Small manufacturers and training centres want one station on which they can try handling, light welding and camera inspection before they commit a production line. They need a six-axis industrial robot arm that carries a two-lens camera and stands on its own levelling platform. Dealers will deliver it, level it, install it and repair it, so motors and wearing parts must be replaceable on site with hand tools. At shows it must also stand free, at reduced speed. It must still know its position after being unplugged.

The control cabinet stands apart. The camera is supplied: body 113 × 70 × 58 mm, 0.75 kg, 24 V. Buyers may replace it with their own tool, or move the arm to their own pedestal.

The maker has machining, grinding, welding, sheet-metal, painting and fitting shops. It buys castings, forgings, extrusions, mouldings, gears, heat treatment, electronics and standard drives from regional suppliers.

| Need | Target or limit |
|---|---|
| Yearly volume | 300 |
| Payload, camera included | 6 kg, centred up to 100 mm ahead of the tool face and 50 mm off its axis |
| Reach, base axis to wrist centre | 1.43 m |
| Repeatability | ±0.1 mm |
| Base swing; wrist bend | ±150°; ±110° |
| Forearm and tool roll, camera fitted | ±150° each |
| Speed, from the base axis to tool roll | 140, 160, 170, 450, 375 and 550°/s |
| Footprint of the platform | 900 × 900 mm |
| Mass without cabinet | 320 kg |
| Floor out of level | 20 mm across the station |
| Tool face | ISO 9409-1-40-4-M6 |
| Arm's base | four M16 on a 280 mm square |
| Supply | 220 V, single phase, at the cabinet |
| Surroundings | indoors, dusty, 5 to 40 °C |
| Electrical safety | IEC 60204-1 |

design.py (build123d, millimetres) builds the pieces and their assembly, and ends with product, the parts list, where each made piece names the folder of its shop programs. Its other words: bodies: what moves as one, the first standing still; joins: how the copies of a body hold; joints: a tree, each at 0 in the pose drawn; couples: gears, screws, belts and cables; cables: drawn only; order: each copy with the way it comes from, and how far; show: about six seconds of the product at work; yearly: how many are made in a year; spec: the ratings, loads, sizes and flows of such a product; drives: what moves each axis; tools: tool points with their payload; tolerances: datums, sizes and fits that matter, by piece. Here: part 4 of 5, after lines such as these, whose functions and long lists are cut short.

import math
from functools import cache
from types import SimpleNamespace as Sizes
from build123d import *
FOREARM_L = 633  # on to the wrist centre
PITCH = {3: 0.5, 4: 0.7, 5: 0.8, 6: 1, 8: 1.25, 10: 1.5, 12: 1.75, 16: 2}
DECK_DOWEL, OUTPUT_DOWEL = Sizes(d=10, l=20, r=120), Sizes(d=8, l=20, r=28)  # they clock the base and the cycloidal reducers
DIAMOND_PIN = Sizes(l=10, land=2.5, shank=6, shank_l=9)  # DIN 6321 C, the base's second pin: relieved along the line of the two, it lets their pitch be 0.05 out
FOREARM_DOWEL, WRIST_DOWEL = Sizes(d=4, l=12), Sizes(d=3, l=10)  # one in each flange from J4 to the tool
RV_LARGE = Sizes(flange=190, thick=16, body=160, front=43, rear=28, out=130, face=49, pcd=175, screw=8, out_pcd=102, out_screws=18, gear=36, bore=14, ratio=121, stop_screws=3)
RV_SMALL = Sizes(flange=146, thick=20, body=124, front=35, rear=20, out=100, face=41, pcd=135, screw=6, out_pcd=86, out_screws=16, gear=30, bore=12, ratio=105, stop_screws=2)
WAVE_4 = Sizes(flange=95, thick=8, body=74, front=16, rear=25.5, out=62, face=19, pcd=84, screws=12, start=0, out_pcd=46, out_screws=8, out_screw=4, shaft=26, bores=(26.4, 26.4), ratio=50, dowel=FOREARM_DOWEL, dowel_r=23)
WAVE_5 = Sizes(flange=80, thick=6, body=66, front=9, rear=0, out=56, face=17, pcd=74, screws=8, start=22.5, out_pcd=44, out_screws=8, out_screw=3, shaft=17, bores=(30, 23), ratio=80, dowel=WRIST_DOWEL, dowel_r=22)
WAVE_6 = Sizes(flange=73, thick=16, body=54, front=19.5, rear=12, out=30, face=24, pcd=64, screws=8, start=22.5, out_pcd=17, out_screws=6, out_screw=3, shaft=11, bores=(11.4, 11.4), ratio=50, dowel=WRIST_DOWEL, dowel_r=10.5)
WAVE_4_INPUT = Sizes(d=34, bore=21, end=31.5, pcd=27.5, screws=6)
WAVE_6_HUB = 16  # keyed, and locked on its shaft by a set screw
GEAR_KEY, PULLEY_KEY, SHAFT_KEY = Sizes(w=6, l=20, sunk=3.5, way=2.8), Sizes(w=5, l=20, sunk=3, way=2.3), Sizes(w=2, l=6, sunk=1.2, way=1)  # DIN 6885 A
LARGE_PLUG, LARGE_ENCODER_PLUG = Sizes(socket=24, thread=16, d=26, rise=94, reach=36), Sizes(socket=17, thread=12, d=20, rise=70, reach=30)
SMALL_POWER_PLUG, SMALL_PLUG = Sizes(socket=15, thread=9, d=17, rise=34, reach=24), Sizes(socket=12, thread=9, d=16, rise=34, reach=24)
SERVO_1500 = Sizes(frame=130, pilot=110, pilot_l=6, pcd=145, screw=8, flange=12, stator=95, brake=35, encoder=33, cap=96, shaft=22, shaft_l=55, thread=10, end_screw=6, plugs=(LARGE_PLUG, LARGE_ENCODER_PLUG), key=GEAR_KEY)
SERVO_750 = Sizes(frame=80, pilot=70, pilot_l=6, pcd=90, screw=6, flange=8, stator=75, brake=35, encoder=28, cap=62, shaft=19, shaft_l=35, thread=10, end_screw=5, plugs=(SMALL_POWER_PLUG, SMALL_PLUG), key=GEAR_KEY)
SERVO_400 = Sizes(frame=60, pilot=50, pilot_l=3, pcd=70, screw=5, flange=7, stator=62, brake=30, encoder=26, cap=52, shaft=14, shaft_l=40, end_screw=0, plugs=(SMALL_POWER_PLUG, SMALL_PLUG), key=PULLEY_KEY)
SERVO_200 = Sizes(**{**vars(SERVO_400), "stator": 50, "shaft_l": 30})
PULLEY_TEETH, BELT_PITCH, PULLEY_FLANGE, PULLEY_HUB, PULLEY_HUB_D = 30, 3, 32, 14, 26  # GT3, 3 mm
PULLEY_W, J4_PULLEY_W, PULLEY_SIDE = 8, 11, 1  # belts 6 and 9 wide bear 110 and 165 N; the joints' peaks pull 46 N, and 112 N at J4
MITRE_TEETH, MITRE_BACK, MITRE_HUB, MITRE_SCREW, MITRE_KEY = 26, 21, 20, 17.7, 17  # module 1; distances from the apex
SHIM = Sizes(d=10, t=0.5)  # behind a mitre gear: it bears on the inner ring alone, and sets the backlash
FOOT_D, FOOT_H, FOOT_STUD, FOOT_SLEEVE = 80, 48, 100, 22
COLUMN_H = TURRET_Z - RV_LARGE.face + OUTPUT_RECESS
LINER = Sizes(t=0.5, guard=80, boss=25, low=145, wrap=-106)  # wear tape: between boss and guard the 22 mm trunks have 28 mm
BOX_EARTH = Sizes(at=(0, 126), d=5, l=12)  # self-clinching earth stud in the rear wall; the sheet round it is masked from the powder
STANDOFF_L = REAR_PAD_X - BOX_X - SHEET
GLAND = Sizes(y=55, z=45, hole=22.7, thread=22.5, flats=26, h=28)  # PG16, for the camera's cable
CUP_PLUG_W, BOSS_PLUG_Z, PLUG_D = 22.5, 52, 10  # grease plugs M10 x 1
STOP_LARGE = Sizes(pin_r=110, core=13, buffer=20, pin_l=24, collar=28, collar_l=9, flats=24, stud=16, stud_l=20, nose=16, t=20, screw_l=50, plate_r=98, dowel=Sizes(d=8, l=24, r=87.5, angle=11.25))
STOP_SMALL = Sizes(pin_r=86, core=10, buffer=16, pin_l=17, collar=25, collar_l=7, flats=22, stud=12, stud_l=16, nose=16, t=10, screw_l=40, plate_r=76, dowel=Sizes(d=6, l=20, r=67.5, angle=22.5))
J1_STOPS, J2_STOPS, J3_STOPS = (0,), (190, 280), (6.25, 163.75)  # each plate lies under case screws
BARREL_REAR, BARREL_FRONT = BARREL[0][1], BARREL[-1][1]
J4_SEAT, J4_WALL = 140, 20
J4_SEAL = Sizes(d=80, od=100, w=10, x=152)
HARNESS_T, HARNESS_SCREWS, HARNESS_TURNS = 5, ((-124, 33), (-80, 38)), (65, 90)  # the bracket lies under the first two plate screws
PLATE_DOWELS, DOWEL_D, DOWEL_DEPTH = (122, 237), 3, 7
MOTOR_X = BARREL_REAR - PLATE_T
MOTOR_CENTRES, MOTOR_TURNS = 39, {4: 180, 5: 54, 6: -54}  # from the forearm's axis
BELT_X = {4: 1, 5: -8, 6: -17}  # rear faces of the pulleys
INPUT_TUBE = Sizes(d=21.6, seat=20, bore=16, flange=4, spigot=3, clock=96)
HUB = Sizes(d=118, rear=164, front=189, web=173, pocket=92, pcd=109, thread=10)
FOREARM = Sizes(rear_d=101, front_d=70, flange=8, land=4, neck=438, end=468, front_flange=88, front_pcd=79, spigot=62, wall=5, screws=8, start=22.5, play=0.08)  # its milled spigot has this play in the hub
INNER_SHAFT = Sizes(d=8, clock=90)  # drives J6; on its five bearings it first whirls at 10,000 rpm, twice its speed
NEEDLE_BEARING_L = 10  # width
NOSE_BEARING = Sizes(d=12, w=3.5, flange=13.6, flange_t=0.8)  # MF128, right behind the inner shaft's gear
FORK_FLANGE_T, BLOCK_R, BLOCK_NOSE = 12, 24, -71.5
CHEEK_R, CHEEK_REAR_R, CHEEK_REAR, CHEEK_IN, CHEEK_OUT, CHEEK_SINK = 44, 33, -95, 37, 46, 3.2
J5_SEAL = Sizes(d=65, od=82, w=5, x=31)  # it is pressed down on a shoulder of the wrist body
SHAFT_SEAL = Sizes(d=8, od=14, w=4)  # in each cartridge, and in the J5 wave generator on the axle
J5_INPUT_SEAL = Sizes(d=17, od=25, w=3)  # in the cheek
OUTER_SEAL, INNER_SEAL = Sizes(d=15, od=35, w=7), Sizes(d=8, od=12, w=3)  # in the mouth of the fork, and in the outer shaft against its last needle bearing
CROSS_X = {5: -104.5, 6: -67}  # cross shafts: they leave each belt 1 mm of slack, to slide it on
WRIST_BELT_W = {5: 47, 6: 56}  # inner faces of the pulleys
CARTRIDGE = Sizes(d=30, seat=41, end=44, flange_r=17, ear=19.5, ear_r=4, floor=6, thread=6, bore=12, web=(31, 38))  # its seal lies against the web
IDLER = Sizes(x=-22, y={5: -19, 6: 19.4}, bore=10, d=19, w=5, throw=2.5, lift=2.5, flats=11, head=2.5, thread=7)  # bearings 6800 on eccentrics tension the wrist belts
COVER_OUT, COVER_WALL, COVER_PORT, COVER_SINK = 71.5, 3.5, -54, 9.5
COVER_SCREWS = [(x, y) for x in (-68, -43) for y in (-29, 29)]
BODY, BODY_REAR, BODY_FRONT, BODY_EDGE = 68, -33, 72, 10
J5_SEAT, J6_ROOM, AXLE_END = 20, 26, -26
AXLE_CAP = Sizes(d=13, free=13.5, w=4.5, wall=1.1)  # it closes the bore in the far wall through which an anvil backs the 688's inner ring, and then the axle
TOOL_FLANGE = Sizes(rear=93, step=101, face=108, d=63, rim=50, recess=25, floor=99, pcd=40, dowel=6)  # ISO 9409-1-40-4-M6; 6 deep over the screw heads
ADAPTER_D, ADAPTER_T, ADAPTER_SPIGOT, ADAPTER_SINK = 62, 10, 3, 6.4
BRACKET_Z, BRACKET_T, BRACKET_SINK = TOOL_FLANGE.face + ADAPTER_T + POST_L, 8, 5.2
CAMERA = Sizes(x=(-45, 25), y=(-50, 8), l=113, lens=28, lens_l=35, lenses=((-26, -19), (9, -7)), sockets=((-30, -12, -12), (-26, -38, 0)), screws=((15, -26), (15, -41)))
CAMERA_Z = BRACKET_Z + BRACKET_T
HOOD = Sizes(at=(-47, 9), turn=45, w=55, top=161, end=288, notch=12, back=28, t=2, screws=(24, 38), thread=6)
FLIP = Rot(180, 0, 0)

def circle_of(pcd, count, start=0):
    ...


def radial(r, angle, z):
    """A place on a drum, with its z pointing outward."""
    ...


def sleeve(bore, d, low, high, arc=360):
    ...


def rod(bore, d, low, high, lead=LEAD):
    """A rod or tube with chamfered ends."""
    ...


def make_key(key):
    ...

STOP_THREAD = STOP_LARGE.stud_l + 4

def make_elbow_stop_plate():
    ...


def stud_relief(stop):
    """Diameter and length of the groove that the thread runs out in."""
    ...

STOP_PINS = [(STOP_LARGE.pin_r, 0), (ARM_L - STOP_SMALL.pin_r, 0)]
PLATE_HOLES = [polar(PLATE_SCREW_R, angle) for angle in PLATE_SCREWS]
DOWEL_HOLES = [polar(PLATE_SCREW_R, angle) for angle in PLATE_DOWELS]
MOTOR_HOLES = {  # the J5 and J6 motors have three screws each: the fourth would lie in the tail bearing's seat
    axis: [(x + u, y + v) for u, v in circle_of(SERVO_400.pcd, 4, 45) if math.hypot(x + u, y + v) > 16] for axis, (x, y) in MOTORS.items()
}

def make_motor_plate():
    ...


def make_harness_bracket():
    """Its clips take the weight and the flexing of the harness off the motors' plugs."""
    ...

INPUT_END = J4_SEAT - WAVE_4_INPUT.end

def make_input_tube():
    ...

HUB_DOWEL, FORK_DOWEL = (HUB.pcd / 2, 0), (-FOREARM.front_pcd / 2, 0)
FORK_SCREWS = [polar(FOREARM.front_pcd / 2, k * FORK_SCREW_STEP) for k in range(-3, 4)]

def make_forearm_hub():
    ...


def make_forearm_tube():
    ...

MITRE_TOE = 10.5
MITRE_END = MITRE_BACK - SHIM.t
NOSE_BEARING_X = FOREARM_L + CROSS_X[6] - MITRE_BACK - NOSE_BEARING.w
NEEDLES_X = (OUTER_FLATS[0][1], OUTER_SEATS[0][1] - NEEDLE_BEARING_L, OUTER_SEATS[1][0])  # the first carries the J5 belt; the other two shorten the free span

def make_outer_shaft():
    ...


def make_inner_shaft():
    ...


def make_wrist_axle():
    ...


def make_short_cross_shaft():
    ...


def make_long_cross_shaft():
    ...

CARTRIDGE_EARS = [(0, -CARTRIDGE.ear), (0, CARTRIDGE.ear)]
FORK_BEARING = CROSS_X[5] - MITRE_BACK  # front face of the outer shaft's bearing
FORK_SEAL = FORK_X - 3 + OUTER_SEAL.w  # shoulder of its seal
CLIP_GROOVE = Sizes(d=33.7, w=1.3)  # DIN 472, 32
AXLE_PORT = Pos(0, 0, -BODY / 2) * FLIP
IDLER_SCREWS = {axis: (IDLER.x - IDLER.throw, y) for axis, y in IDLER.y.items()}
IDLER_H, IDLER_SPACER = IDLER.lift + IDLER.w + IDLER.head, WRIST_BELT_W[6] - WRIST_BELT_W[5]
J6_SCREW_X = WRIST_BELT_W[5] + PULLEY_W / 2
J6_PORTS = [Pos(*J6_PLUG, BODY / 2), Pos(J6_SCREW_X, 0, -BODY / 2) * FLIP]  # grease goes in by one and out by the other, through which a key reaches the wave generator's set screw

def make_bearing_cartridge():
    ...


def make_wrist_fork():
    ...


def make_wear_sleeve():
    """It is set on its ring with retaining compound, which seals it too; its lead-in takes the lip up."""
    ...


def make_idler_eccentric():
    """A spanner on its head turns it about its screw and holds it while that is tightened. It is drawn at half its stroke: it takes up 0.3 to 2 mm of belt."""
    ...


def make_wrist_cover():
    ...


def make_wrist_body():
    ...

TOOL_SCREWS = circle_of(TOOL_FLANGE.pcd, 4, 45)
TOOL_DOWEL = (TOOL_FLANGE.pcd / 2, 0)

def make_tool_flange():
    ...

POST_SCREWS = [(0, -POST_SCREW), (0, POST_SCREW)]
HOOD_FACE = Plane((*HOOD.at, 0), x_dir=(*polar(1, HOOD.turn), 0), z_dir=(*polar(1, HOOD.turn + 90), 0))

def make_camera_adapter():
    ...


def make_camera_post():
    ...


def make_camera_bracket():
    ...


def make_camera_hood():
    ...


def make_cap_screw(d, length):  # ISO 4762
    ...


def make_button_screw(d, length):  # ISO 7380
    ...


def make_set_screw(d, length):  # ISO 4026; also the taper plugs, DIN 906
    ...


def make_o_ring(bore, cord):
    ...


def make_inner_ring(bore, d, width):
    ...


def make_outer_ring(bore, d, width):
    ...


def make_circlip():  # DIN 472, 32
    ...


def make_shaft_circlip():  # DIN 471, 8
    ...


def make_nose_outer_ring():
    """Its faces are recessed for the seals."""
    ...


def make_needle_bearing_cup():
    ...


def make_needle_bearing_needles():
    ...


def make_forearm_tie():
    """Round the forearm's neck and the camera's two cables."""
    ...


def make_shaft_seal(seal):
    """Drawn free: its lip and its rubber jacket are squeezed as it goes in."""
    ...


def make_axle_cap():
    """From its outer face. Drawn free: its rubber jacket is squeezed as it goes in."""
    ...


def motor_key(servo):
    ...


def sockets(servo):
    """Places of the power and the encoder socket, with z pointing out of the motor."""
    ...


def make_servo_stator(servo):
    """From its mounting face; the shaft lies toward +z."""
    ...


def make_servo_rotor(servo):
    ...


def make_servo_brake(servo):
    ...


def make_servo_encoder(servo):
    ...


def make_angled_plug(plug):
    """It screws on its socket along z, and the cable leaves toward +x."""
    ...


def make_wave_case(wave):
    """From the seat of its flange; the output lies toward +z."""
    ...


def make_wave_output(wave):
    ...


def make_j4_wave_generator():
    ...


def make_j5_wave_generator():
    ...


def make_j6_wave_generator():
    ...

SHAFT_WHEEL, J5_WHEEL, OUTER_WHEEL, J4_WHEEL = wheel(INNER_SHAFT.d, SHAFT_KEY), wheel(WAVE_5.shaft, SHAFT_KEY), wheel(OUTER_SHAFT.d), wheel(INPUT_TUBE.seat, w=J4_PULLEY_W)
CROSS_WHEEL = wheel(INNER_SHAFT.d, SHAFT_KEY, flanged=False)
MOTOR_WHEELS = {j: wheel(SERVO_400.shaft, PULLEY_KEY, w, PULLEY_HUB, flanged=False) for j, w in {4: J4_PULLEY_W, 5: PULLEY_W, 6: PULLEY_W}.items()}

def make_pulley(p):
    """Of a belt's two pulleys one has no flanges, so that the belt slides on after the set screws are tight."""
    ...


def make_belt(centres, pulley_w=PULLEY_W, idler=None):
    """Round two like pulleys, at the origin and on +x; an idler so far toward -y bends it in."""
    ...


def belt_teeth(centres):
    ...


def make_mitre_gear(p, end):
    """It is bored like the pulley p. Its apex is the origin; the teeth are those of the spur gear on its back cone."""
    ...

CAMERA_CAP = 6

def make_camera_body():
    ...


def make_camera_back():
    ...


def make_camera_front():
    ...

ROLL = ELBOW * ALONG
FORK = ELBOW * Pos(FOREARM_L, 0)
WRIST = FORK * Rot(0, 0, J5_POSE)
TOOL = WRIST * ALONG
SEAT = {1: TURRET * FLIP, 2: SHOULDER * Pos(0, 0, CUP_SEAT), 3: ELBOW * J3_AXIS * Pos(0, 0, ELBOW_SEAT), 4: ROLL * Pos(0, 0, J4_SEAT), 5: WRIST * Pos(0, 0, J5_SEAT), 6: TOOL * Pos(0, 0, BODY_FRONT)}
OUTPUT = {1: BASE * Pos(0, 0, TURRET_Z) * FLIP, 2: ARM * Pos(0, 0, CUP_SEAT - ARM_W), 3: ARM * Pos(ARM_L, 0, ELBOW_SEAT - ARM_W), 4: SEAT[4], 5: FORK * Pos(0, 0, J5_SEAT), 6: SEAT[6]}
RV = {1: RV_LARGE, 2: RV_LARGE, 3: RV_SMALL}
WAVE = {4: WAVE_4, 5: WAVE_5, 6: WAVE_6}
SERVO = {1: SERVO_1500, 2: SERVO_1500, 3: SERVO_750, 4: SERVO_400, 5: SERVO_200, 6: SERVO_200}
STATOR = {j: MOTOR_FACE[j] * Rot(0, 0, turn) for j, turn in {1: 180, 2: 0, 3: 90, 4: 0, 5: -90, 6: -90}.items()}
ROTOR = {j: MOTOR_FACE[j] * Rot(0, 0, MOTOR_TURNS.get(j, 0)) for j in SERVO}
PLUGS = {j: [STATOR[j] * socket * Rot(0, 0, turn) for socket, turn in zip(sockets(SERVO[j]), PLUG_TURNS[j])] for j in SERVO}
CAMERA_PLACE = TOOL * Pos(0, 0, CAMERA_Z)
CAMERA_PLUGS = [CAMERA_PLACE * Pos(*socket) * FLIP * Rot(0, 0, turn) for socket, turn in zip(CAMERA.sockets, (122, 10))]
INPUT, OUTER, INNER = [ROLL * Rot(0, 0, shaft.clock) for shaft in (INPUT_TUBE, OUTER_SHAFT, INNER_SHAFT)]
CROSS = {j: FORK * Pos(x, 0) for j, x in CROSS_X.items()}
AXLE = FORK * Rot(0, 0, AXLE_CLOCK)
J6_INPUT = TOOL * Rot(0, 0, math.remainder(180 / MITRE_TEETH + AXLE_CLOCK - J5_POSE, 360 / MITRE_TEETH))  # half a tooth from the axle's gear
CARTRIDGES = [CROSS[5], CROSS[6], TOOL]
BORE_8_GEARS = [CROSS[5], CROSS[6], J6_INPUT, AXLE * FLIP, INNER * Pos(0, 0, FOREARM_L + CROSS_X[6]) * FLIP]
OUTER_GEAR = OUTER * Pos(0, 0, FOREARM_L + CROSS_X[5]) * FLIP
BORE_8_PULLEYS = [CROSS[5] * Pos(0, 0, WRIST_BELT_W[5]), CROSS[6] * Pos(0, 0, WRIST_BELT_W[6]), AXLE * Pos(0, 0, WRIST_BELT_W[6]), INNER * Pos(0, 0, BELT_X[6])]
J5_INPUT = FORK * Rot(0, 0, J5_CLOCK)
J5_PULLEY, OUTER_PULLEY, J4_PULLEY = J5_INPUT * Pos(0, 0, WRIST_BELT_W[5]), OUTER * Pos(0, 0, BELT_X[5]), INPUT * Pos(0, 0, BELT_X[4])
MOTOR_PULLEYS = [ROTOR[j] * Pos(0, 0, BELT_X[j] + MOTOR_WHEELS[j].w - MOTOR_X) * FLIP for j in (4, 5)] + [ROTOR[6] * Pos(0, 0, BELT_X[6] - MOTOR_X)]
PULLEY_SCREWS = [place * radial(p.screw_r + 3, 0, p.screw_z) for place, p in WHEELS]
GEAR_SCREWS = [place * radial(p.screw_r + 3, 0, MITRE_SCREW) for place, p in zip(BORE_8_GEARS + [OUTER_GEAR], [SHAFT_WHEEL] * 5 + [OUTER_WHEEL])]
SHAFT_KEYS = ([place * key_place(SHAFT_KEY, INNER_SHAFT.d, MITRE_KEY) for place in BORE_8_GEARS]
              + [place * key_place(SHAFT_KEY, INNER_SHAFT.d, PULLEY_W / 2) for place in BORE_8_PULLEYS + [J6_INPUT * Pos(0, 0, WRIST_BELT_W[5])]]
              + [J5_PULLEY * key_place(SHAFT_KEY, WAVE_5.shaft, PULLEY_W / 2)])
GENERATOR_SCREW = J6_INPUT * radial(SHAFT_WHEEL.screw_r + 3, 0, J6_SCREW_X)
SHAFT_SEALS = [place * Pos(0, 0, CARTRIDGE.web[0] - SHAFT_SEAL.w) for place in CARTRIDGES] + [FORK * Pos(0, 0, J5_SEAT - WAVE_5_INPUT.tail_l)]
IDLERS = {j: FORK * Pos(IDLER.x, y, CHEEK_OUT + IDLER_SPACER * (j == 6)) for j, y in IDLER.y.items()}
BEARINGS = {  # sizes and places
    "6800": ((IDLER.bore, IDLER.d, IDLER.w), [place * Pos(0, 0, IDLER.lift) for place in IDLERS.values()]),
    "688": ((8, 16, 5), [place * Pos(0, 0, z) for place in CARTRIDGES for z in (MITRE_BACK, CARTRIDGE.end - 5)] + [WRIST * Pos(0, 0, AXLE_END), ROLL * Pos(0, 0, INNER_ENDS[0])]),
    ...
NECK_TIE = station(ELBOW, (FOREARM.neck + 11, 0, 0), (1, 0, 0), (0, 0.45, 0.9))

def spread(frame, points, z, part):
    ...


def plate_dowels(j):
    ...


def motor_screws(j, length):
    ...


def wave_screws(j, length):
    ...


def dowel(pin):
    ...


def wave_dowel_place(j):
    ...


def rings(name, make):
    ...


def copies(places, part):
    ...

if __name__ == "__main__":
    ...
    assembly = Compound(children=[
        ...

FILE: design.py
        *copies([SEAT[3] * Rot(0, 0, stop) * Pos(0, 0, RV_SMALL.thick) for stop in J3_STOPS], make_elbow_stop_plate()),  # Elbow stop plate
        *plate_dowels(3),  # Elbow stop dowel
        STATOR[3] * make_servo_stator(SERVO_750),  # J3 motor stator-1
        ROTOR[3] * make_servo_rotor(SERVO_750),  # J3 motor rotor-1
        STATOR[3] * make_servo_brake(SERVO_750),  # J3 motor brake-1
        STATOR[3] * make_servo_encoder(SERVO_750),  # J3 motor encoder-1
        STATOR[3] * Pos(0, 0, 3) * make_o_ring(SERVO_750.pilot - 3, 2),  # J3 motor O ring-1
        *motor_screws(3, 16),  # J3 motor screw
        ROTOR[3] * Pos(0, 0, SERVO_750.shaft_l + 19) * make_cap_screw(5, 30),  # J3 gear screw-1
        ROLL * Pos(0, 0, MOTOR_X) * make_motor_plate(),  # Motor plate-1
        *spread(ROLL, PLATE_HOLES[2:], MOTOR_X, FLIP * make_cap_screw(4, 20)),  # Plate screw
        ROLL * Pos(0, 0, MOTOR_X - HARNESS_T) * make_harness_bracket(),  # Harness bracket-1
        *spread(ROLL, PLATE_HOLES[:2], MOTOR_X - HARNESS_T, FLIP * make_cap_screw(4, 25)),  # Bracket screw
        *spread(ROLL, DOWEL_HOLES, BARREL_REAR + DOWEL_DEPTH - 12, rod(0, DOWEL_D, 0, 12, lead=0.3)),  # Plate dowel
        STATOR[4] * make_servo_stator(SERVO_400),  # J4 motor stator-1
        ROTOR[4] * make_servo_rotor(SERVO_400),  # J4 motor rotor-1
        STATOR[4] * make_servo_brake(SERVO_400),  # J4 motor brake-1
        STATOR[4] * make_servo_encoder(SERVO_400),  # J4 motor encoder-1
        *copies([STATOR[5], STATOR[6]], make_servo_stator(SERVO_200)),  # Wrist motor stator
        *copies([ROTOR[5], ROTOR[6]], make_servo_rotor(SERVO_200)),  # Wrist motor rotor
        *copies([STATOR[5], STATOR[6]], make_servo_brake(SERVO_200)),  # Wrist motor brake
        *copies([STATOR[5], STATOR[6]], make_servo_encoder(SERVO_200)),  # Wrist motor encoder
        *spread(ROLL, MOTOR_HOLES[4] + MOTOR_HOLES[5] + MOTOR_HOLES[6], MOTOR_X - SERVO_400.flange - 0.8, sleeve(4.3, 9, 0, 0.8)),  # Small motor washer
        *spread(ROLL, MOTOR_HOLES[4] + MOTOR_HOLES[5] + MOTOR_HOLES[6], MOTOR_X - SERVO_400.flange - 0.8, FLIP * make_cap_screw(4, 16)),  # Small motor screw
        *copies([PLUGS[j][0] for j in (3, 4, 5, 6)], make_angled_plug(SMALL_POWER_PLUG)),  # Small power plug
        *copies([PLUGS[j][1] for j in (3, 4, 5, 6)], make_angled_plug(SMALL_PLUG)),  # Small plug
        *copies([ROTOR[j] * motor_key(SERVO[j]) for j in WAVE], make_key(PULLEY_KEY)),  # Pulley key
        MOTOR_PULLEYS[0] * make_pulley(MOTOR_WHEELS[4]),  # J4 motor pulley-1
        *copies(MOTOR_PULLEYS[1:], make_pulley(MOTOR_WHEELS[5])),  # Motor pulley
        ROLL * Pos(0, 0, BELT_X[4]) * Rot(0, 0, MOTOR_TURNS[4]) * make_belt(MOTOR_CENTRES, J4_PULLEY_W),  # J4 belt-1
        *copies([ROLL * Pos(0, 0, BELT_X[j]) * Rot(0, 0, MOTOR_TURNS[j]) for j in (5, 6)], make_belt(MOTOR_CENTRES)),  # Motor belt
        J4_PULLEY * make_pulley(J4_WHEEL),  # J4 pulley-1
        OUTER_PULLEY * make_pulley(OUTER_WHEEL),  # Outer shaft pulley-1
        J5_PULLEY * make_pulley(J5_WHEEL),  # J5 pulley-1
        *copies(BORE_8_PULLEYS[:2], make_pulley(CROSS_WHEEL)),  # Cross shaft pulley
        *copies(BORE_8_PULLEYS[2:], make_pulley(SHAFT_WHEEL)),  # Shaft pulley
        *copies(PULLEY_SCREWS, make_set_screw(3, 3)),  # Pulley set screw
        *copies(SHAFT_KEYS, make_key(SHAFT_KEY)),  # Shaft key
        INPUT * make_input_tube(),  # Input tube-1
        *spread(INPUT, circle_of(WAVE_4_INPUT.pcd, WAVE_4_INPUT.screws), INPUT_END - INPUT_TUBE.flange, FLIP * make_cap_screw(3, 8)),  # Input tube screw
        SEAT[4] * make_wave_case(WAVE_4),  # J4 reducer case-1
        OUTPUT[4] * make_wave_output(WAVE_4),  # J4 reducer output-1
        INPUT * Pos(0, 0, J4_SEAT) * make_j4_wave_generator(),  # J4 wave generator-1
        *wave_screws(4, 16),  # J4 case screw
        ROLL * Pos(0, 0, J4_SEAL.x) * make_shaft_seal(J4_SEAL),  # J4 seal-1
        ROLL * make_forearm_hub(),  # Forearm hub-1
        *spread(ROLL, circle_of(WAVE_4.out_pcd, WAVE_4.out_screws), HUB.web, make_cap_screw(4, 20)),  # Hub screw
        ROLL * make_forearm_tube(),  # Forearm tube-1
        *spread(ROLL, circle_of(HUB.pcd, FOREARM.screws, FOREARM.start), HUB.front + FOREARM.flange, make_cap_screw(4, 16)),  # Forearm screw
        *spread(ROLL, FORK_SCREWS, FOREARM.end + FORK_FLANGE_T, make_cap_screw(4, 20)),  # Fork screw
        *copies([wave_dowel_place(4)] + [ROLL * Pos(*pin, z - FOREARM_DOWEL.l / 2) for pin, z in ((HUB_DOWEL, HUB.front), (FORK_DOWEL, FOREARM.end))], dowel(FOREARM_DOWEL)),  # Forearm dowel
        OUTER * make_outer_shaft(),  # Outer shaft-1
        INNER * make_inner_shaft(),  # Inner shaft-1
        *copies([ROLL * Pos(0, 0, z) for z in NEEDLES_X], make_needle_bearing_cup()),  # Needle bearing cup
        *copies([ROLL * Pos(0, 0, z) for z in NEEDLES_X], make_needle_bearing_needles()),  # Needle bearing rollers
        ROLL * Pos(0, 0, NOSE_BEARING_X) * make_inner_ring(INNER_SHAFT.d, NOSE_BEARING.d, NOSE_BEARING.w),  # Bearing MF128 inner-1
        ROLL * Pos(0, 0, NOSE_BEARING_X) * make_nose_outer_ring(),  # Bearing MF128 outer-1
        *copies(BORE_8_GEARS, sleeve(INNER_SHAFT.d + 0.1, SHIM.d, MITRE_END, MITRE_BACK)),  # Gear shim
        AXLE * Pos(0, 0, -MITRE_TOE) * make_shaft_circlip(),  # Shaft circlip-1
        *copies(SHAFT_SEALS, make_shaft_seal(SHAFT_SEAL)),  # Shaft seal
        ROLL * Pos(0, 0, FOREARM_L + FORK_SEAL) * FLIP * make_shaft_seal(OUTER_SEAL),  # Outer shaft seal-1
        ROLL * Pos(0, 0, NEEDLES_X[2] + NEEDLE_BEARING_L + INNER_SEAL.w) * FLIP * make_shaft_seal(INNER_SEAL),  # Inner shaft seal-1
        FORK * Pos(0, 0, CHEEK_OUT - J5_INPUT_SEAL.w) * make_shaft_seal(J5_INPUT_SEAL),  # J5 input seal-1
        ROLL * Pos(0, 0, FOREARM_L + FORK_BEARING - 9 - CLIP_GROOVE.w) * make_circlip(),  # Circlip-1
        OUTER_GEAR * make_mitre_gear(OUTER_WHEEL, MITRE_BACK),  # Outer mitre gear-1
        *copies(BORE_8_GEARS, make_mitre_gear(SHAFT_WHEEL, MITRE_END)),  # Mitre gear
        *copies(GEAR_SCREWS, make_set_screw(3, 3)),  # Gear set screw
        *rings("688", make_inner_ring),  # Bearing 688 inner
        *rings("688", make_outer_ring),  # Bearing 688 outer
        *rings("6804", make_inner_ring),  # Bearing 6804 inner
        *rings("6804", make_outer_ring),  # Bearing 6804 outer
        *rings("6902", make_inner_ring),  # Bearing 6902 inner
        *rings("6902", make_outer_ring),  # Bearing 6902 outer
        *rings("6002", make_inner_ring),  # Bearing 6002 inner
        *rings("6002", make_outer_ring),  # Bearing 6002 outer
        *rings("6803", make_inner_ring),  # Bearing 6803 inner
        *rings("6803", make_outer_ring),  # Bearing 6803 outer
        *rings("6705", make_inner_ring),  # Bearing 6705 inner
        *rings("6705", make_outer_ring),  # Bearing 6705 outer
        *rings("6800", make_inner_ring),  # Bearing 6800 inner
        *rings("6800", make_outer_ring),  # Bearing 6800 outer
        *rings("MR128", make_inner_ring),  # Bearing MR128 inner
        *rings("MR128", make_outer_ring),  # Bearing MR128 outer
        FORK * make_wrist_fork(),  # Wrist fork-1
        FORK * make_wear_sleeve(),  # Wear sleeve-1
        *copies(CARTRIDGES, make_bearing_cartridge()),  # Bearing cartridge
        *[screw for place in CARTRIDGES for screw in spread(place, CARTRIDGE_EARS, CARTRIDGE.end, make_cap_screw(3, 8))],  # Cartridge screw
        *copies([CROSS[5], J6_INPUT], make_short_cross_shaft()),  # Short cross shaft
        CROSS[6] * make_long_cross_shaft(),  # Long cross shaft-1
        AXLE * make_wrist_axle(),  # Wrist axle-1
        CROSS[5] * Pos(0, 0, WRIST_BELT_W[5]) * make_belt(-CROSS_X[5], idler=-IDLER.y[5]),  # J5 belt-1
        CROSS[6] * Pos(0, 0, WRIST_BELT_W[6] + PULLEY_W) * FLIP * make_belt(-CROSS_X[6], idler=IDLER.y[6]),  # J6 belt-1
        *copies(IDLERS.values(), make_idler_eccentric()),  # Idler eccentric
        FORK * Pos(*IDLER_SCREWS[6], CHEEK_OUT) * sleeve(3.2, 6, 0, IDLER_SPACER),  # Idler spacer-1
        IDLERS[5] * Pos(-IDLER.throw, 0, IDLER_H) * make_button_screw(3, 16),  # J5 idler screw-1
        IDLERS[6] * Pos(-IDLER.throw, 0, IDLER_H) * make_button_screw(3, 25),  # J6 idler screw-1
        FORK * make_wrist_cover(),  # Wrist cover-1
        *spread(FORK, COVER_SCREWS, COVER_OUT - COVER_SINK, make_cap_screw(4, 25)),  # Cover screw
        FORK * Pos(COVER_PORT, 0, COVER_OUT) * make_set_screw(6, 3),  # Cover plug-1
        WRIST * make_wrist_body(),  # Wrist body-1
        WRIST * AXLE_PORT * make_axle_cap(),  # Axle cap-1
        SEAT[5] * make_wave_case(WAVE_5),  # J5 reducer case-1
        OUTPUT[5] * make_wave_output(WAVE_5),  # J5 reducer output-1
        J5_INPUT * Pos(0, 0, J5_SEAT) * make_j5_wave_generator(),  # J5 wave generator-1
        *wave_screws(5, 12),  # J5 case screw
        WRIST * Pos(0, 0, J5_SEAL.x) * make_shaft_seal(J5_SEAL),  # J5 seal-1
        *copies([WRIST * port for port in J6_PORTS], make_set_screw(6, 6)),  # J6 grease plug
        *copies([wave_dowel_place(5), wave_dowel_place(6)], dowel(WRIST_DOWEL)),  # Wrist dowel
        *spread(FORK, circle_of(WAVE_5.out_pcd, WAVE_5.out_screws), CHEEK_OUT - CHEEK_SINK, make_cap_screw(3, 12)),  # J5 output screw
        SEAT[6] * make_wave_case(WAVE_6),  # J6 reducer case-1
        OUTPUT[6] * make_wave_output(WAVE_6),  # J6 reducer output-1
        J6_INPUT * Pos(0, 0, BODY_FRONT) * make_j6_wave_generator(),  # J6 wave generator-1
        GENERATOR_SCREW * make_set_screw(3, 3),  # Generator set screw-1
        *wave_screws(6, 25),  # J6 case screw
        TOOL * make_tool_flange(),  # Tool flange-1
        *spread(TOOL, circle_of(WAVE_6.out_pcd, WAVE_6.out_screws), TOOL_FLANGE.floor, make_cap_screw(3, 8)),  # Flange screw
        TOOL * Pos(*TOOL_DOWEL, TOOL_FLANGE.face - 6) * rod(0, TOOL_FLANGE.dowel, 0, 12),  # Flange dowel-1
        TOOL * Pos(0, 0, TOOL_FLANGE.face) * make_camera_adapter(),  # Camera adapter-1
        *spread(TOOL, TOOL_SCREWS, TOOL_FLANGE.face + ADAPTER_T - ADAPTER_SINK, make_cap_screw(6, 12)),  # Adapter screw
        TOOL * Pos(0, 0, TOOL_FLANGE.face + ADAPTER_T) * make_camera_post(),  # Camera post-1
        TOOL * Pos(0, 0, BRACKET_Z) * make_camera_bracket(),  # Camera bracket-1
        *spread(TOOL, POST_SCREWS, CAMERA_Z - BRACKET_SINK, make_cap_screw(5, 60)),  # Post screw
        CAMERA_PLACE * make_camera_body(),  # Camera body-1
        CAMERA_PLACE * make_camera_back(),  # Camera back-1
        CAMERA_PLACE * make_camera_front(),  # Camera front-1
        CAMERA_PLUGS[0] * make_angled_plug(SMALL_PLUG),  # Camera supply plug-1
        CAMERA_PLUGS[1] * make_angled_plug(SMALL_PLUG),  # Camera data plug-1
        *spread(TOOL, CAMERA.screws, BRACKET_Z, FLIP * make_cap_screw(4, 12)),  # Camera screw
        TOOL * Location(HOOD_FACE) * make_camera_hood(),  # Camera hood-1
        *spread(TOOL * Location(HOOD_FACE), [(x, -BRACKET_Z - BRACKET_T / 2) for x in HOOD.screws], HOOD.t, make_button_screw(3, 6)),  # Hood screw
        NECK_TIE * make_forearm_tie(),  # Forearm tie-1
    ])


# ================================================================ product
def at(frame, *point):
    return [round(v, 4) for v in (frame * Pos(*point)).position]


def way(frame, sign=1):
    return [round(sign * v, 6) for v in frame.z_axis.direction]


def each(name, last, first=1):
    return [f"{name}-{k}" for k in range(first, last + 1)]


def made(name, material, finish, threads=()):
    return {name: {"folder": name.lower().replace(" ", "_"), "material": material, "finish": finish, **({"threads": list(threads)} if threads else {})}}


def bought(name, material, finish, grams, threads=(), **words):
    return {"bought": name, "material": material, "finish": finish, "grams": grams, **({"threads": list(threads)} if threads else {}), **words}


def screws(standard, finish="blackened steel", **uses):
    return {use.replace("_", " "): {"bought": f"{standard} {size}", "finish": finish} for use, size in uses.items()}


def thread(male, d, place, length, pitch=None):
    """Along the place's z."""
    return {"male": male, "d": d, "pitch": pitch or PITCH[d], "from": at(place, 0, 0, 0), "to": at(place, 0, 0, length)}


def tapped(d, points, z, depth):
    return [thread(False, d, Pos(x, y, z), -depth) for x, y in points]


def servo_pieces(name, servo, sold_as, grams):
    power, signal = [thread(True, plug.socket, place, plug.thread, 1) for place, plug in zip(sockets(servo), servo.plugs)]
    return {
        f"{name} stator": bought(sold_as, "aluminium", BLACK, grams[0], [power]),
        f"{name} rotor": bought(sold_as, "steel", "bright steel", grams[1], tapped(servo.end_screw, [(0, 0)], servo.shaft_l, 18) if servo.end_screw else ()),
        f"{name} brake": bought(sold_as, "steel", BLACK, grams[2]),
        f"{name} encoder": bought(sold_as, "aluminium", BLACK, grams[3], [signal]),
    }


def cycloidal_pieces(name, rv, sold_as, grams, gears):
    return {
        f"{name} case": bought(sold_as, "alloy steel", "bright steel", grams[0]),
        f"{name} output": bought(sold_as, "alloy steel", "grey steel", grams[1], tapped(rv.screw, circle_of(rv.out_pcd, rv.out_screws), rv.face, 18)),
        **{gear: bought(sold_as, "case-hardened steel", "bright steel", weight) for gear, weight in gears.items()},
    }


def wave_pieces(j, sold_as, grams, threads=()):
    wave = WAVE[j]
    return {
        f"J{j} reducer case": bought(sold_as, "alloy steel", "bright steel", grams[0]),
        f"J{j} reducer output": bought(sold_as, "bearing steel", "bright steel", grams[1], tapped(wave.out_screw, circle_of(wave.out_pcd, wave.out_screws), wave.face, 8)),
        f"J{j} wave generator": bought(sold_as, "alloy steel", "bright steel", grams[2], threads),
    }


def bore_of(p):
    return f"bore {p.bore} with " + (f"keyway {p.key.w}" if p.key else "two flats")


def pulley_piece(p, grams):
    """Those that drive through flats are steel."""
    name = f"timing pulley GT3 3 mm, {PULLEY_TEETH} teeth, {p.w - 2 * PULLEY_SIDE} mm belt, {'hub, ' * bool(p.hub)}{'flanged' if p.flanged else 'no flanges'}, {bore_of(p)}"
    material = ("aluminium 6061", "aluminium") if p.key else ("steel C45", "blackened steel")
    return bought(name, *material, grams, [thread(False, 3, radial(p.screw_r, 0, p.screw_z), 3)])


def belt_piece(centres, pulley_w=PULLEY_W):
    teeth, w = belt_teeth(centres), pulley_w - 2 * PULLEY_SIDE
    return bought(f"timing belt GT3 round-tooth 3 mm, {w} wide, endless, {teeth * BELT_PITCH} long, {teeth} teeth", "rubber", "black rubber", round(0.007 * w * teeth, 1), flexible=True)


def mitre_piece(p, grams):
    return bought(f"mitre gear module 1, {MITRE_TEETH} teeth, hardened, {bore_of(p)}", "steel C45", "blackened steel", grams, [thread(False, 3, radial(p.screw_r, 0, MITRE_SCREW), MITRE_HUB / 2 - p.screw_r)])


def seal_piece(seal, grams):
    return bought(f"rotary shaft seal {seal.d} x {seal.od} x {seal.w}, type A, nbr", "rubber", "black rubber", grams)


def plug_piece(plug, use, grams):
    return bought(f"angled circular plug M{plug.socket}, {use}", "aluminium", "black plastic", grams, [thread(False, plug.socket, Pos(), plug.thread, 1)])


def key_piece(key, grams):
    return bought(f"parallel key DIN 6885 A {key.w} x {key.w} x {key.l}", "steel C45", "bright steel", grams)


def buffer_piece(stop, grams):
    return bought(f"urethane sleeve {stop.core} x {stop.buffer} x {stop.pin_l - stop.collar_l}, 90 Shore A", "polyurethane rubber", "black rubber", grams)


def stud(stop):
    return [thread(True, stop.stud, Pos(0, 0, -stud_relief(stop)[1]), stud_relief(stop)[1] - stop.stud_l)]


def standoff_piece(d, length, stud, grams):
    return bought(f"hexagon standoff M{d} x {length}, male and female", "steel", "zinc steel", grams, [thread(True, d, Pos(), -stud), thread(False, d, Pos(0, 0, length), -2 * d)])


YELLOW, BLACK, WHITE = "#f4b400 paint", "#1b1b1e paint", "#f0f0f2 paint"

STEEL, SHEET_STEEL, CAST_ALLOY, BAR_ALLOY = "mild steel S235", "steel DC01", "aluminium A356", "aluminium 6061-T6"
HARD_STEEL = "alloy steel 42CrMo4"
FOOT = "bolt-down levelling foot M16 x 100, base 76 with rubber sole and two anchor holes, 1500 kg"
NEEDLE_UNIT = "drawn cup needle bearing HK0810, 8 x 12 x 10"
CAMERA_UNIT = "vision camera with two lenses, 24 V 8 W"
PIECES = {
    **made("Deck", STEEL, WHITE), **made("Mounting pad", STEEL, WHITE), **made("Frame tube", STEEL, WHITE), **made("Corner block", STEEL, WHITE),
    **made("Base", "cast iron", BLACK, tapped(STOP_LARGE.stud, [(-STOP_LARGE.pin_r, 0)], COLUMN_H, STOP_THREAD)), **made("Drum guard", SHEET_STEEL, BLACK), **made("Connector box", SHEET_STEEL, BLACK),
    **made("Far drum guard", SHEET_STEEL, BLACK), **made("Cable shelf", "acetal (POM)", "white plastic"),
    **made("Battery panel", SHEET_STEEL, BLACK), **made("Battery clamp", SHEET_STEEL, "zinc steel"), **made("Battery board", "FR4", "green plastic"),
    **made("Turret", "ductile iron", YELLOW), **made("Cable shield", SHEET_STEEL, BLACK), **made("Stop plate", HARD_STEEL, "blackened steel"),
    **made("Stop pin", HARD_STEEL, "blackened steel", stud(STOP_LARGE)), **made("Elbow stop pin", HARD_STEEL, "blackened steel", stud(STOP_SMALL)),
    **made("Upper arm", "ductile iron", YELLOW, [thread(False, stop.stud, Pos(*pin), stop.stud_l) for pin, stop in zip(STOP_PINS, (STOP_LARGE, STOP_SMALL))]),
    **made("Shoulder ring", STEEL, "blackened steel"), **made("Elbow ring", STEEL, "blackened steel"),
    **made("Anchor plate", "stainless steel 304", "stainless steel"), **made("Elbow stop plate", HARD_STEEL, "blackened steel"), **made("Harness bracket", STEEL, BLACK),
    **made("Elbow housing", CAST_ALLOY, YELLOW), **made("Motor plate", BAR_ALLOY, YELLOW), **made("Input tube", "steel C45", "bright steel"),
    **made("Forearm hub", "steel C45", YELLOW), **made("Forearm tube", CAST_ALLOY, YELLOW),
    **made("Outer shaft", "hardened shaft steel", "bright steel"), **made("Inner shaft", "hardened shaft steel", "bright steel"), **made("Wrist axle", "hardened shaft steel", "bright steel"),
    **made("Short cross shaft", HARD_STEEL, "bright steel"), **made("Long cross shaft", HARD_STEEL, "bright steel"), **made("Bearing cartridge", BAR_ALLOY, "aluminium"),
    **made("Idler eccentric", "steel C45", "bright steel"), **made("Wrist fork", CAST_ALLOY, YELLOW), **made("Wrist cover", CAST_ALLOY, YELLOW), **made("Wrist body", CAST_ALLOY, YELLOW), **made("Tool flange", "steel C45", "nickel"),
    **made("Wear sleeve", "bearing steel 100Cr6", "bright steel"),
    **made("Camera adapter", BAR_ALLOY, "aluminium"), **made("Camera post", BAR_ALLOY, "#8c7458 anodised aluminium"), **made("Camera bracket", BAR_ALLOY, "aluminium"),
    **made("Camera hood", "aluminium 5052-H32", "#d5d9e2 paint"),
    **servo_pieces("Large motor", SERVO_1500, "AC servo motor 130, 220 V 1.5 kW 9 A, 4.8 N m, with 24 V brake and absolute encoder", (4900, 1700, 1300, 300)),
    **servo_pieces("J3 motor", SERVO_750, "AC servo motor 80, 220 V 750 W 4.4 A, 2.4 N m, with 24 V brake and absolute encoder", (1750, 600, 650, 150)),
    **servo_pieces("J4 motor", SERVO_400, "AC servo motor 60, 220 V 400 W 2.5 A, 1.27 N m, with 24 V brake and absolute encoder", (880, 300, 400, 100)),
    **servo_pieces("Wrist motor", SERVO_200, "AC servo motor 60, 220 V 200 W 1.6 A, 0.64 N m, with 24 V brake and absolute encoder", (600, 230, 400, 100)),
    **cycloidal_pieces("Large reducer", RV_LARGE, "cycloidal reducer 40, 121 to 1, 412 N m, with main bearings", (4000, 5200), {"J1 input gear": 560, "J2 input gear": 340}),
    **cycloidal_pieces("J3 reducer", RV_SMALL, "cycloidal reducer 20, 105 to 1, 167 N m, with main bearings", (2100, 2500), {"J3 input gear": 170}),
    **wave_pieces(4, "hollow-shaft strain wave reducer with crossed rollers, sealed, flange 95, 50 to 1, 25 N m", (938, 276, 120), tapped(3, circle_of(WAVE_4_INPUT.pcd, WAVE_4_INPUT.screws), -WAVE_4_INPUT.end, -5)),
    **wave_pieces(5, "strain wave reducer, flat hollow unit 17, 80 to 1, 16 N m", (200, 200, 85)),
    **wave_pieces(6, "strain wave reducer, unit 14, 50 to 1, 7 N m", (410, 85, 32), [thread(False, 3, radial(SHAFT_WHEEL.screw_r, 0, J6_SCREW_X - BODY_FRONT), WAVE_6_HUB / 2 - SHAFT_WHEEL.screw_r)]),
    **{f"Bearing {name} {ring}": {"bought": f"BEARING {name}"} for name in BEARINGS if name not in ("MR128", "6705") for ring in ("inner", "outer")},
    **{f"Bearing MR128 {ring}": bought("sealed ball bearing MR128-2RS, 8 x 12 x 3.5", "bearing steel", "bright steel", 0.5) for ring in ("inner", "outer")},
    **{f"Bearing 6705 {ring}": bought("sealed ball bearing 6705-2RS, 25 x 32 x 4", "bearing steel", "bright steel", 3.5) for ring in ("inner", "outer")},
    **{f"Bearing MF128 {ring}": bought("sealed flanged ball bearing MF128-2RS, 8 x 12 x 3.5", "bearing steel", "bright steel", 0.6) for ring in ("inner", "outer")},
    "Needle bearing cup": bought(NEEDLE_UNIT, "case-hardened sheet steel", "bright steel", 1.65), "Needle bearing rollers": bought(NEEDLE_UNIT, "bearing steel 100Cr6 needles in a steel cage", "bright steel", 1.35),
    "J4 motor pulley": pulley_piece(MOTOR_WHEELS[4], 25), "Motor pulley": pulley_piece(MOTOR_WHEELS[5], 22), "J4 pulley": pulley_piece(J4_WHEEL, 24), "Outer shaft pulley": pulley_piece(OUTER_WHEEL, 27),
    "J5 pulley": pulley_piece(J5_WHEEL, 8), "Shaft pulley": pulley_piece(SHAFT_WHEEL, 12), "Cross shaft pulley": pulley_piece(CROSS_WHEEL, 11),
    "J4 belt": belt_piece(MOTOR_CENTRES, J4_PULLEY_W), "Motor belt": belt_piece(MOTOR_CENTRES), "J5 belt": belt_piece(-CROSS_X[5]), "J6 belt": belt_piece(-CROSS_X[6]),
    "Mitre gear": mitre_piece(SHAFT_WHEEL, 26), "Outer mitre gear": mitre_piece(OUTER_WHEEL, 18),
    "Gear shim": bought("hardened shim ring 8 x 10 x 0.5", "spring steel", "bright steel", 0.1),
    "Idler spacer": bought("aluminium round spacer M3 x 9, plain, outside 6", "aluminium", "aluminium", 0.4),
    "Clamp spacer": bought("aluminium round spacer M3 x 16, plain, outside 6", "aluminium", "aluminium", 0.9),
    "Cell pad": bought("self-adhesive EPDM foam strip 10 x 40 x 2", "foam", "black rubber", 0.1),
    "Circlip": bought("internal circlip DIN 472 32 x 1.2", "spring steel", "blackened steel", 2.5, flexible=True),
    "Shaft circlip": bought("external circlip DIN 471 8 x 0.8", "spring steel", "blackened steel", 0.2, flexible=True),
    "Forearm tie": bought("cable tie 4.6 x 300", "pa6", "white plastic", 1.5, flexible=True),
    "J4 seal": seal_piece(J4_SEAL, 62), "J5 seal": seal_piece(J5_SEAL, 18), "J5 input seal": seal_piece(J5_INPUT_SEAL, 1.3),
    "Shaft seal": seal_piece(SHAFT_SEAL, 0.7), "Outer shaft seal": seal_piece(OUTER_SEAL, 9), "Inner shaft seal": seal_piece(INNER_SEAL, 0.3),
    "Guard liner": bought(f"self-adhesive polyamide wear tape {LINER.guard} x {LINER.t}", "pa6", "white plastic", 22), "Boss liner": bought(f"self-adhesive polyamide wear tape {LINER.boss} x {LINER.t}", "pa6", "white plastic", 1),
    "Port plug": bought("rubber blanking plug 24", "rubber", "black rubber", 4),
    "Axle cap": bought(f"gearbox end cover seal {AXLE_CAP.d} x {AXLE_CAP.w}, nbr", "rubber", "black rubber", 0.6),
    "Large reducer O ring": {"bought": "ORING 155x3"}, "J3 reducer O ring": {"bought": "ORING 119x3"}, "Large motor O ring": {"bought": "ORING 107x2"}, "J3 motor O ring": {"bought": "ORING 67x2"}, "Output O ring": {"bought": "ORING 30x2"},
    "Motor key": key_piece(GEAR_KEY, 5), "Pulley key": key_piece(PULLEY_KEY, 3.7), "Shaft key": key_piece(SHAFT_KEY, 0.2),
    "Stop buffer": buffer_piece(STOP_LARGE, 3.5), "Elbow stop buffer": buffer_piece(STOP_SMALL, 1.4),
    "Grease plug": bought("screw plug DIN908 M10x1, steel, hexagon socket 5", "steel", "zinc steel", 7, [thread(True, PLUG_D, Pos(), -8, 1)]),
    "Taper grease plug": bought("taper screw plug DIN906 M10x1, steel, hexagon socket 5", "steel", "zinc steel", 4, [thread(True, PLUG_D, Pos(), -8, 1)]),
    "Large plug": plug_piece(LARGE_PLUG, "power and brake, 5 pins and earth, 30 A", 110), "Large encoder plug": plug_piece(LARGE_ENCODER_PLUG, "signal, 8 pins, screened", 55),
    "Small power plug": plug_piece(SMALL_POWER_PLUG, "power and brake, 5 pins and earth, 14 A", 30), "Small plug": plug_piece(SMALL_PLUG, "signal, A-coded, 8 pins, screened", 25),
    "Camera supply plug": plug_piece(SMALL_PLUG, "24 V and trigger, L-coded, 5 pins", 25), "Camera data plug": plug_piece(SMALL_PLUG, "data, X-coded, 8 pins, screened", 25),
    "Connector": bought("heavy-duty connector, bulkhead housing 16 B with four screened modules of 8, 12, 18 and 36 contacts, 40 A", "aluminium", "grey paint", 320),
    "Cable gland": bought("cable gland PG16 for 10 to 14 mm", "pa6", "black plastic", 14, [thread(True, GLAND.thread, Pos(), -9, 1.411)]),
    "Gland nut": bought("gland lock nut PG16", "pa6", "black plastic", 2, [thread(False, GLAND.thread, Pos(), 5, 1.411)]),
    "Cable clip": bought("rubber-lined steel cable clamp for 22, 15 wide, for an M5 screw", "zinc steel", "black rubber", 11),
    "Serrated washer": bought("serrated lock washer DIN 6798 A 4.3", "spring steel", "zinc steel", 0.1),
    "Backup cell": bought("lithium cell ER14505, 3.6 V 2.6 Ah, with leads and plug", "steel", "#1560c0 plastic", 19),
    "Box standoff": standoff_piece(5, STANDOFF_L, 8, 38), "Board standoff": {"bought": "STANDOFF M3x10"},
    "Connector nut": {"bought": "CLINCH M4"}, "Panel nut": {"bought": "CLINCH M4"}, "Clamp nut": {"bought": "CLINCH M3"},
    "Earth terminal": bought("bare ring terminal 4 mm2, M5", "copper, tinned", "tin", 1.5), "Earth washer": {"bought": "ISO7089 M5"}, "Earth spring washer": {"bought": "DIN137 M5"},
    "Earth stud": {"bought": f"STUD M{BOX_EARTH.d}x{BOX_EARTH.l}"}, "Earth nut": {"bought": "ISO4032 M5"},
    "Diamond pin": bought(f"locating pin DIN 6321 C {DECK_DOWEL.d} x {DIAMOND_PIN.l}, relieved, hardened", "tool steel", "bright steel", 6),
    **{f"{name} dowel": bought(f"hardened dowel pin ISO 8734 A {pin.d} x {pin.l}", "bearing steel", "bright steel", grams) for name, pin, grams in (("Stop", STOP_LARGE.dowel, 9.4), ("Elbow stop", STOP_SMALL.dowel, 4.4))},
    "Cable bush": bought("slit rubber cable bush 30 x 34 x 14", "rubber", "black rubber", 4),
    "Foot stud": bought(FOOT, "zinc steel", "zinc steel", 240, [thread(True, 16, Pos(0, 0, FOOT_H), FOOT_STUD)]), "Foot pad": bought(FOOT, "zinc", "black paint", 300), "Foot sole": bought(FOOT, "rubber", "black rubber", 15),
    "Foot socket": bought("round weld nut M16, 22 x 22", "steel", "grey steel", 34, [thread(False, 16, Pos(), FOOT_SLEEVE)]), "Foot nut": {"bought": "ISO4032 M16"}, "Base washer": {"bought": "ISO7089 M16", "finish": "blackened steel"},
    "Flange dowel": {"bought": "ISO2338 6x12"}, "Plate dowel": {"bought": "ISO2338 3x12"}, "Small motor washer": {"bought": "ISO7089 M4"},
    **{f"{name} dowel": {"bought": f"ISO2338 {pin.d}x{pin.l}"} for name, pin in {"Deck": DECK_DOWEL, "Output": OUTPUT_DOWEL, "Forearm": FOREARM_DOWEL, "Wrist": WRIST_DOWEL}.items()},
    "Camera body": bought(CAMERA_UNIT, "aluminium", "#dcdcda paint", 520),
    "Camera back": bought(CAMERA_UNIT, "aluminium", BLACK, 60, tapped(4, CAMERA.screws, 0, 0.5 - CAMERA_CAP) + [thread(True, SMALL_PLUG.socket, Pos(*socket), -SMALL_PLUG.thread, 1) for socket in CAMERA.sockets]),
    "Camera front": bought(CAMERA_UNIT, "aluminium", BLACK, 170),
    # Cap screws are class 12.9. All screws on the arm, set screws included, go in with medium threadlocker.
    **screws("ISO4762", Base_bolt="M16x55", Box_screw="M5x10", Connector_screw="M4x10", Earth_screw="M5x10", Board_screw="M3x8", Clamp_screw="M3x25", Clip_screw="M5x10", Shelf_screw="M5x20", Large_case_screw="M8x30", Stop_plate_screw="M8x50",
             J1_output_screw="M8x30", J2_output_screw="M8x30", J3_output_screw="M6x25", Large_motor_screw="M8x20", Large_gear_screw="M6x35", J3_case_screw="M6x30", Elbow_stop_screw="M6x40",
             J3_motor_screw="M6x16", J3_gear_screw="M5x30", Plate_screw="M4x20", Bracket_screw="M4x25", Small_motor_screw="M4x16", Input_tube_screw="M3x8", J4_case_screw="M3x16", Hub_screw="M4x20", Fork_screw="M4x20",
             Cartridge_screw="M3x8", Cover_screw="M4x25", J5_case_screw="M3x12", J5_output_screw="M3x12", J6_case_screw="M3x25", Flange_screw="M3x8", Adapter_screw="M6x12", Post_screw="M5x60", Camera_screw="M4x12"),
    **screws("ISO4762", YELLOW, Forearm_screw="M4x16"),
    **screws("ISO7380", Guard_screw="M4x8", Panel_screw="M4x8", Anchor_screw="M5x12", Hood_screw="M3x6", J5_idler_screw="M3x16", J6_idler_screw="M3x25"),
    **screws("ISO4026", Pulley_set_screw="M3x3", Gear_set_screw="M3x3", Generator_set_screw="M3x3"),
    "Cover plug": bought("self-locking screw plug M6 x 3 with a nylon patch, hexagon socket 3", "steel", "blackened steel", 0.4, [thread(True, 6, Pos(), -3)]),
    "J6 grease plug": bought("sealing screw plug M6 x 6 with a nylon patch, hexagon socket 3", "steel", "blackened steel", 0.9, [thread(True, 6, Pos(), -6)]),
}

MOTOR = {1: ("Large motor", 1), 2: ("Large motor", 2), 3: ("J3 motor", 1), 4: ("J4 motor", 1), 5: ("Wrist motor", 1), 6: ("Wrist motor", 2)}


def motor(j, *parts):
    return [f"{MOTOR[j][0]} {part}-{MOTOR[j][1]}" for part in parts or ("stator", "brake", "encoder")]


def bearing(name, k=1):
    return [f"Bearing {name} {ring}-{k}" for ring in ("inner", "outer")]


def wave_unit(j):
    return [f"J{j} reducer case-1", f"J{j} reducer output-1", f"J{j} wave generator-1"]


def one(*names):
    return [f"{name}-1" for name in names]


def earth(k):
    return [f"Earth {part}-{k}" for part in ("terminal", "washer", "spring washer")] + [f"Earth screw-{k}" if k < 3 else "Earth nut-1"]


def needles(k):
    return [f"Needle bearing cup-{k}", f"Needle bearing rollers-{k}"]


def shaft_keys(*copies_):
    return [f"Shaft key-{k}" for k in copies_]


MOTOR_PULLEY = {4: "J4 motor pulley-1", 5: "Motor pulley-1", 6: "Motor pulley-2"}
MOTOR_BELT = {4: "J4 belt-1", 5: "Motor belt-1", 6: "Motor belt-2"}
BODIES = {
    "frame": ["Deck-1"],
    "turret": one("Turret", "Cable shield") + each("Guard screw", 8, 7) + each("Serrated washer", 8, 7) + each("Taper grease plug", 2) + each("Large reducer case", 2) + each("Large reducer O ring", 2)
    + each("Large case screw", 23) + each("Stop plate screw", 9) + each("Stop plate", 3) + motor(1) + motor(2) + each("Large motor O ring", 2) + each("Large motor screw", 8) + each("Large plug", 2)
    + each("Large encoder plug", 2) + each("Stop dowel", 6) + each("Cable bush", 2) + each("Cable clip", 4, 3) + each("Clip screw", 4, 3),
    "upper arm": one("Upper arm", "Shoulder ring", "Elbow ring", "Elbow stop pin", "Elbow stop buffer", "J3 reducer output") + ["Large reducer output-2", "Stop pin-2", "Stop buffer-2"] + earth(2)
    + each("Grease plug", 3, 2) + each("Output O ring", 3, 2) + each("Output dowel", 3, 2) + each("J2 output screw", 18) + each("J3 output screw", 16) + each("Anchor plate", 2) + each("Anchor screw", 4),
    "elbow": one("Elbow housing", "J3 reducer case", "J3 reducer O ring", "J3 motor O ring", "Motor plate", "Harness bracket", "J4 reducer case", "J4 seal", "Bearing 6804 outer")
    + each("J3 case screw", 12) + each("Elbow stop screw", 4) + each("Elbow stop plate", 2) + each("J3 motor screw", 4) + each("Plate screw", 4) + each("Small motor screw", 10) + each("Small motor washer", 10)
    + each("Plate dowel", 2) + each("Bracket screw", 2) + each("Cable clip", 6, 5) + each("Clip screw", 6, 5) + each("Port plug", 2) + ["Bearing 688 outer-8", "Taper grease plug-3"]
    + motor(3) + motor(4) + motor(5) + motor(6) + each("Small power plug", 4) + each("Small plug", 4) + each("Elbow stop dowel", 4) + list(MOTOR_BELT.values()) + each("J4 case screw", 12),
    "forearm": one("J4 reducer output", "Forearm hub", "Forearm tube", "Wrist fork", "Circlip", "Bearing 6902 outer", "Bearing 6002 outer", "Bearing 6803 outer", "J5 belt", "J6 belt", "Wrist cover", "Cover plug", "J5 reducer output", "Forearm tie")
    + each("Hub screw", 8) + each("Forearm screw", 8) + each("Fork screw", 7) + each("Bearing cartridge", 2) + each("Cartridge screw", 4) + each("Bearing 688 outer", 4) + each("Cover screw", 4) + each("J5 output screw", 8)
    + one("Idler spacer", "J5 idler screw", "J6 idler screw", "Wrist dowel") + each("Idler eccentric", 2) + each("Bearing 6800 inner", 2) + each("Forearm dowel", 3) + each("Taper grease plug", 5, 4)
    + one("Wear sleeve", "J5 input seal", "Outer shaft seal") + each("Shaft seal", 2),
    "J5 idler": ["Bearing 6800 outer-1"],
    "J6 idler": ["Bearing 6800 outer-2"],
    "wrist": one("Wrist body", "J5 reducer case", "J6 reducer case", "J5 seal", "Axle cap", "Bearing 6705 outer") + each("J5 case screw", 8) + each("J6 case screw", 8) + ["Bearing cartridge-3"] + each("Cartridge screw", 6, 5)
    + each("Bearing 688 outer", 7, 5) + each("Taper grease plug", 7, 6) + each("J6 grease plug", 2) + ["Shaft seal-3"],
    "flange": one("J6 reducer output", "Tool flange", "Flange dowel", "Camera adapter", "Camera post", "Camera bracket", "Camera body", "Camera back", "Camera front", "Camera hood") + ["Wrist dowel-2"]
    + each("Flange screw", 6) + each("Adapter screw", 4) + each("Post screw", 2) + each("Camera screw", 2) + each("Hood screw", 2) + one("Camera supply plug", "Camera data plug"),
    **{f"rotor {j}": motor(j, "rotor") + [f"J{j} input gear-1", f"Motor key-{j}", f"Large gear screw-{j}" if j < 3 else "J3 gear screw-1"] for j in RV},
    **{f"rotor {j}": motor(j, "rotor") + [MOTOR_PULLEY[j], f"Pulley key-{j - 3}", f"Pulley set screw-{j + 4}"] for j in WAVE},
    "J4 input": one("J4 wave generator", "Input tube", "J4 pulley", "Bearing 6804 inner") + ["Pulley set screw-7"] + each("Input tube screw", 6),
    "outer shaft": one("Outer shaft", "Outer shaft pulley", "Outer mitre gear", "Bearing 6902 inner", "Bearing 6002 inner", "Bearing MF128 outer", "Inner shaft seal") + ["Pulley set screw-6", "Gear set screw-6"] + needles(1) + needles(2) + needles(3),
    "inner shaft": ["Inner shaft-1", "Shaft pulley-2", "Pulley set screw-4", "Mitre gear-5", "Gear set screw-5", "Gear shim-5", "Bearing MF128 inner-1", "Bearing 688 inner-8"] + shaft_keys(5, 9),
    "J5 cross shaft": one("Short cross shaft", "Cross shaft pulley", "Pulley set screw", "Mitre gear", "Gear set screw", "Gear shim") + each("Bearing 688 inner", 2) + shaft_keys(1, 6),
    "J6 cross shaft": ["Long cross shaft-1", "Cross shaft pulley-2", "Pulley set screw-2", "Mitre gear-2", "Gear set screw-2", "Gear shim-2"] + each("Bearing 688 inner", 4, 3) + shaft_keys(2, 7),
    "J5 input": one("J5 wave generator", "J5 pulley", "Bearing 6803 inner", "Bearing 6705 inner", "Bearing MR128 outer") + ["Pulley set screw-5", "Shaft seal-4"] + shaft_keys(11),
    "wrist axle": ["Wrist axle-1", "Shaft pulley-1", "Pulley set screw-3", "Mitre gear-4", "Gear set screw-4", "Gear shim-4", "Shaft circlip-1", "Bearing 688 inner-7", "Bearing MR128 inner-1"] + shaft_keys(4, 8),
    "J6 input": ["Short cross shaft-2", "J6 wave generator-1", "Generator set screw-1", "Mitre gear-3", "Gear set screw-3", "Gear shim-3"] + each("Bearing 688 inner", 6, 5) + shaft_keys(3, 10),
}
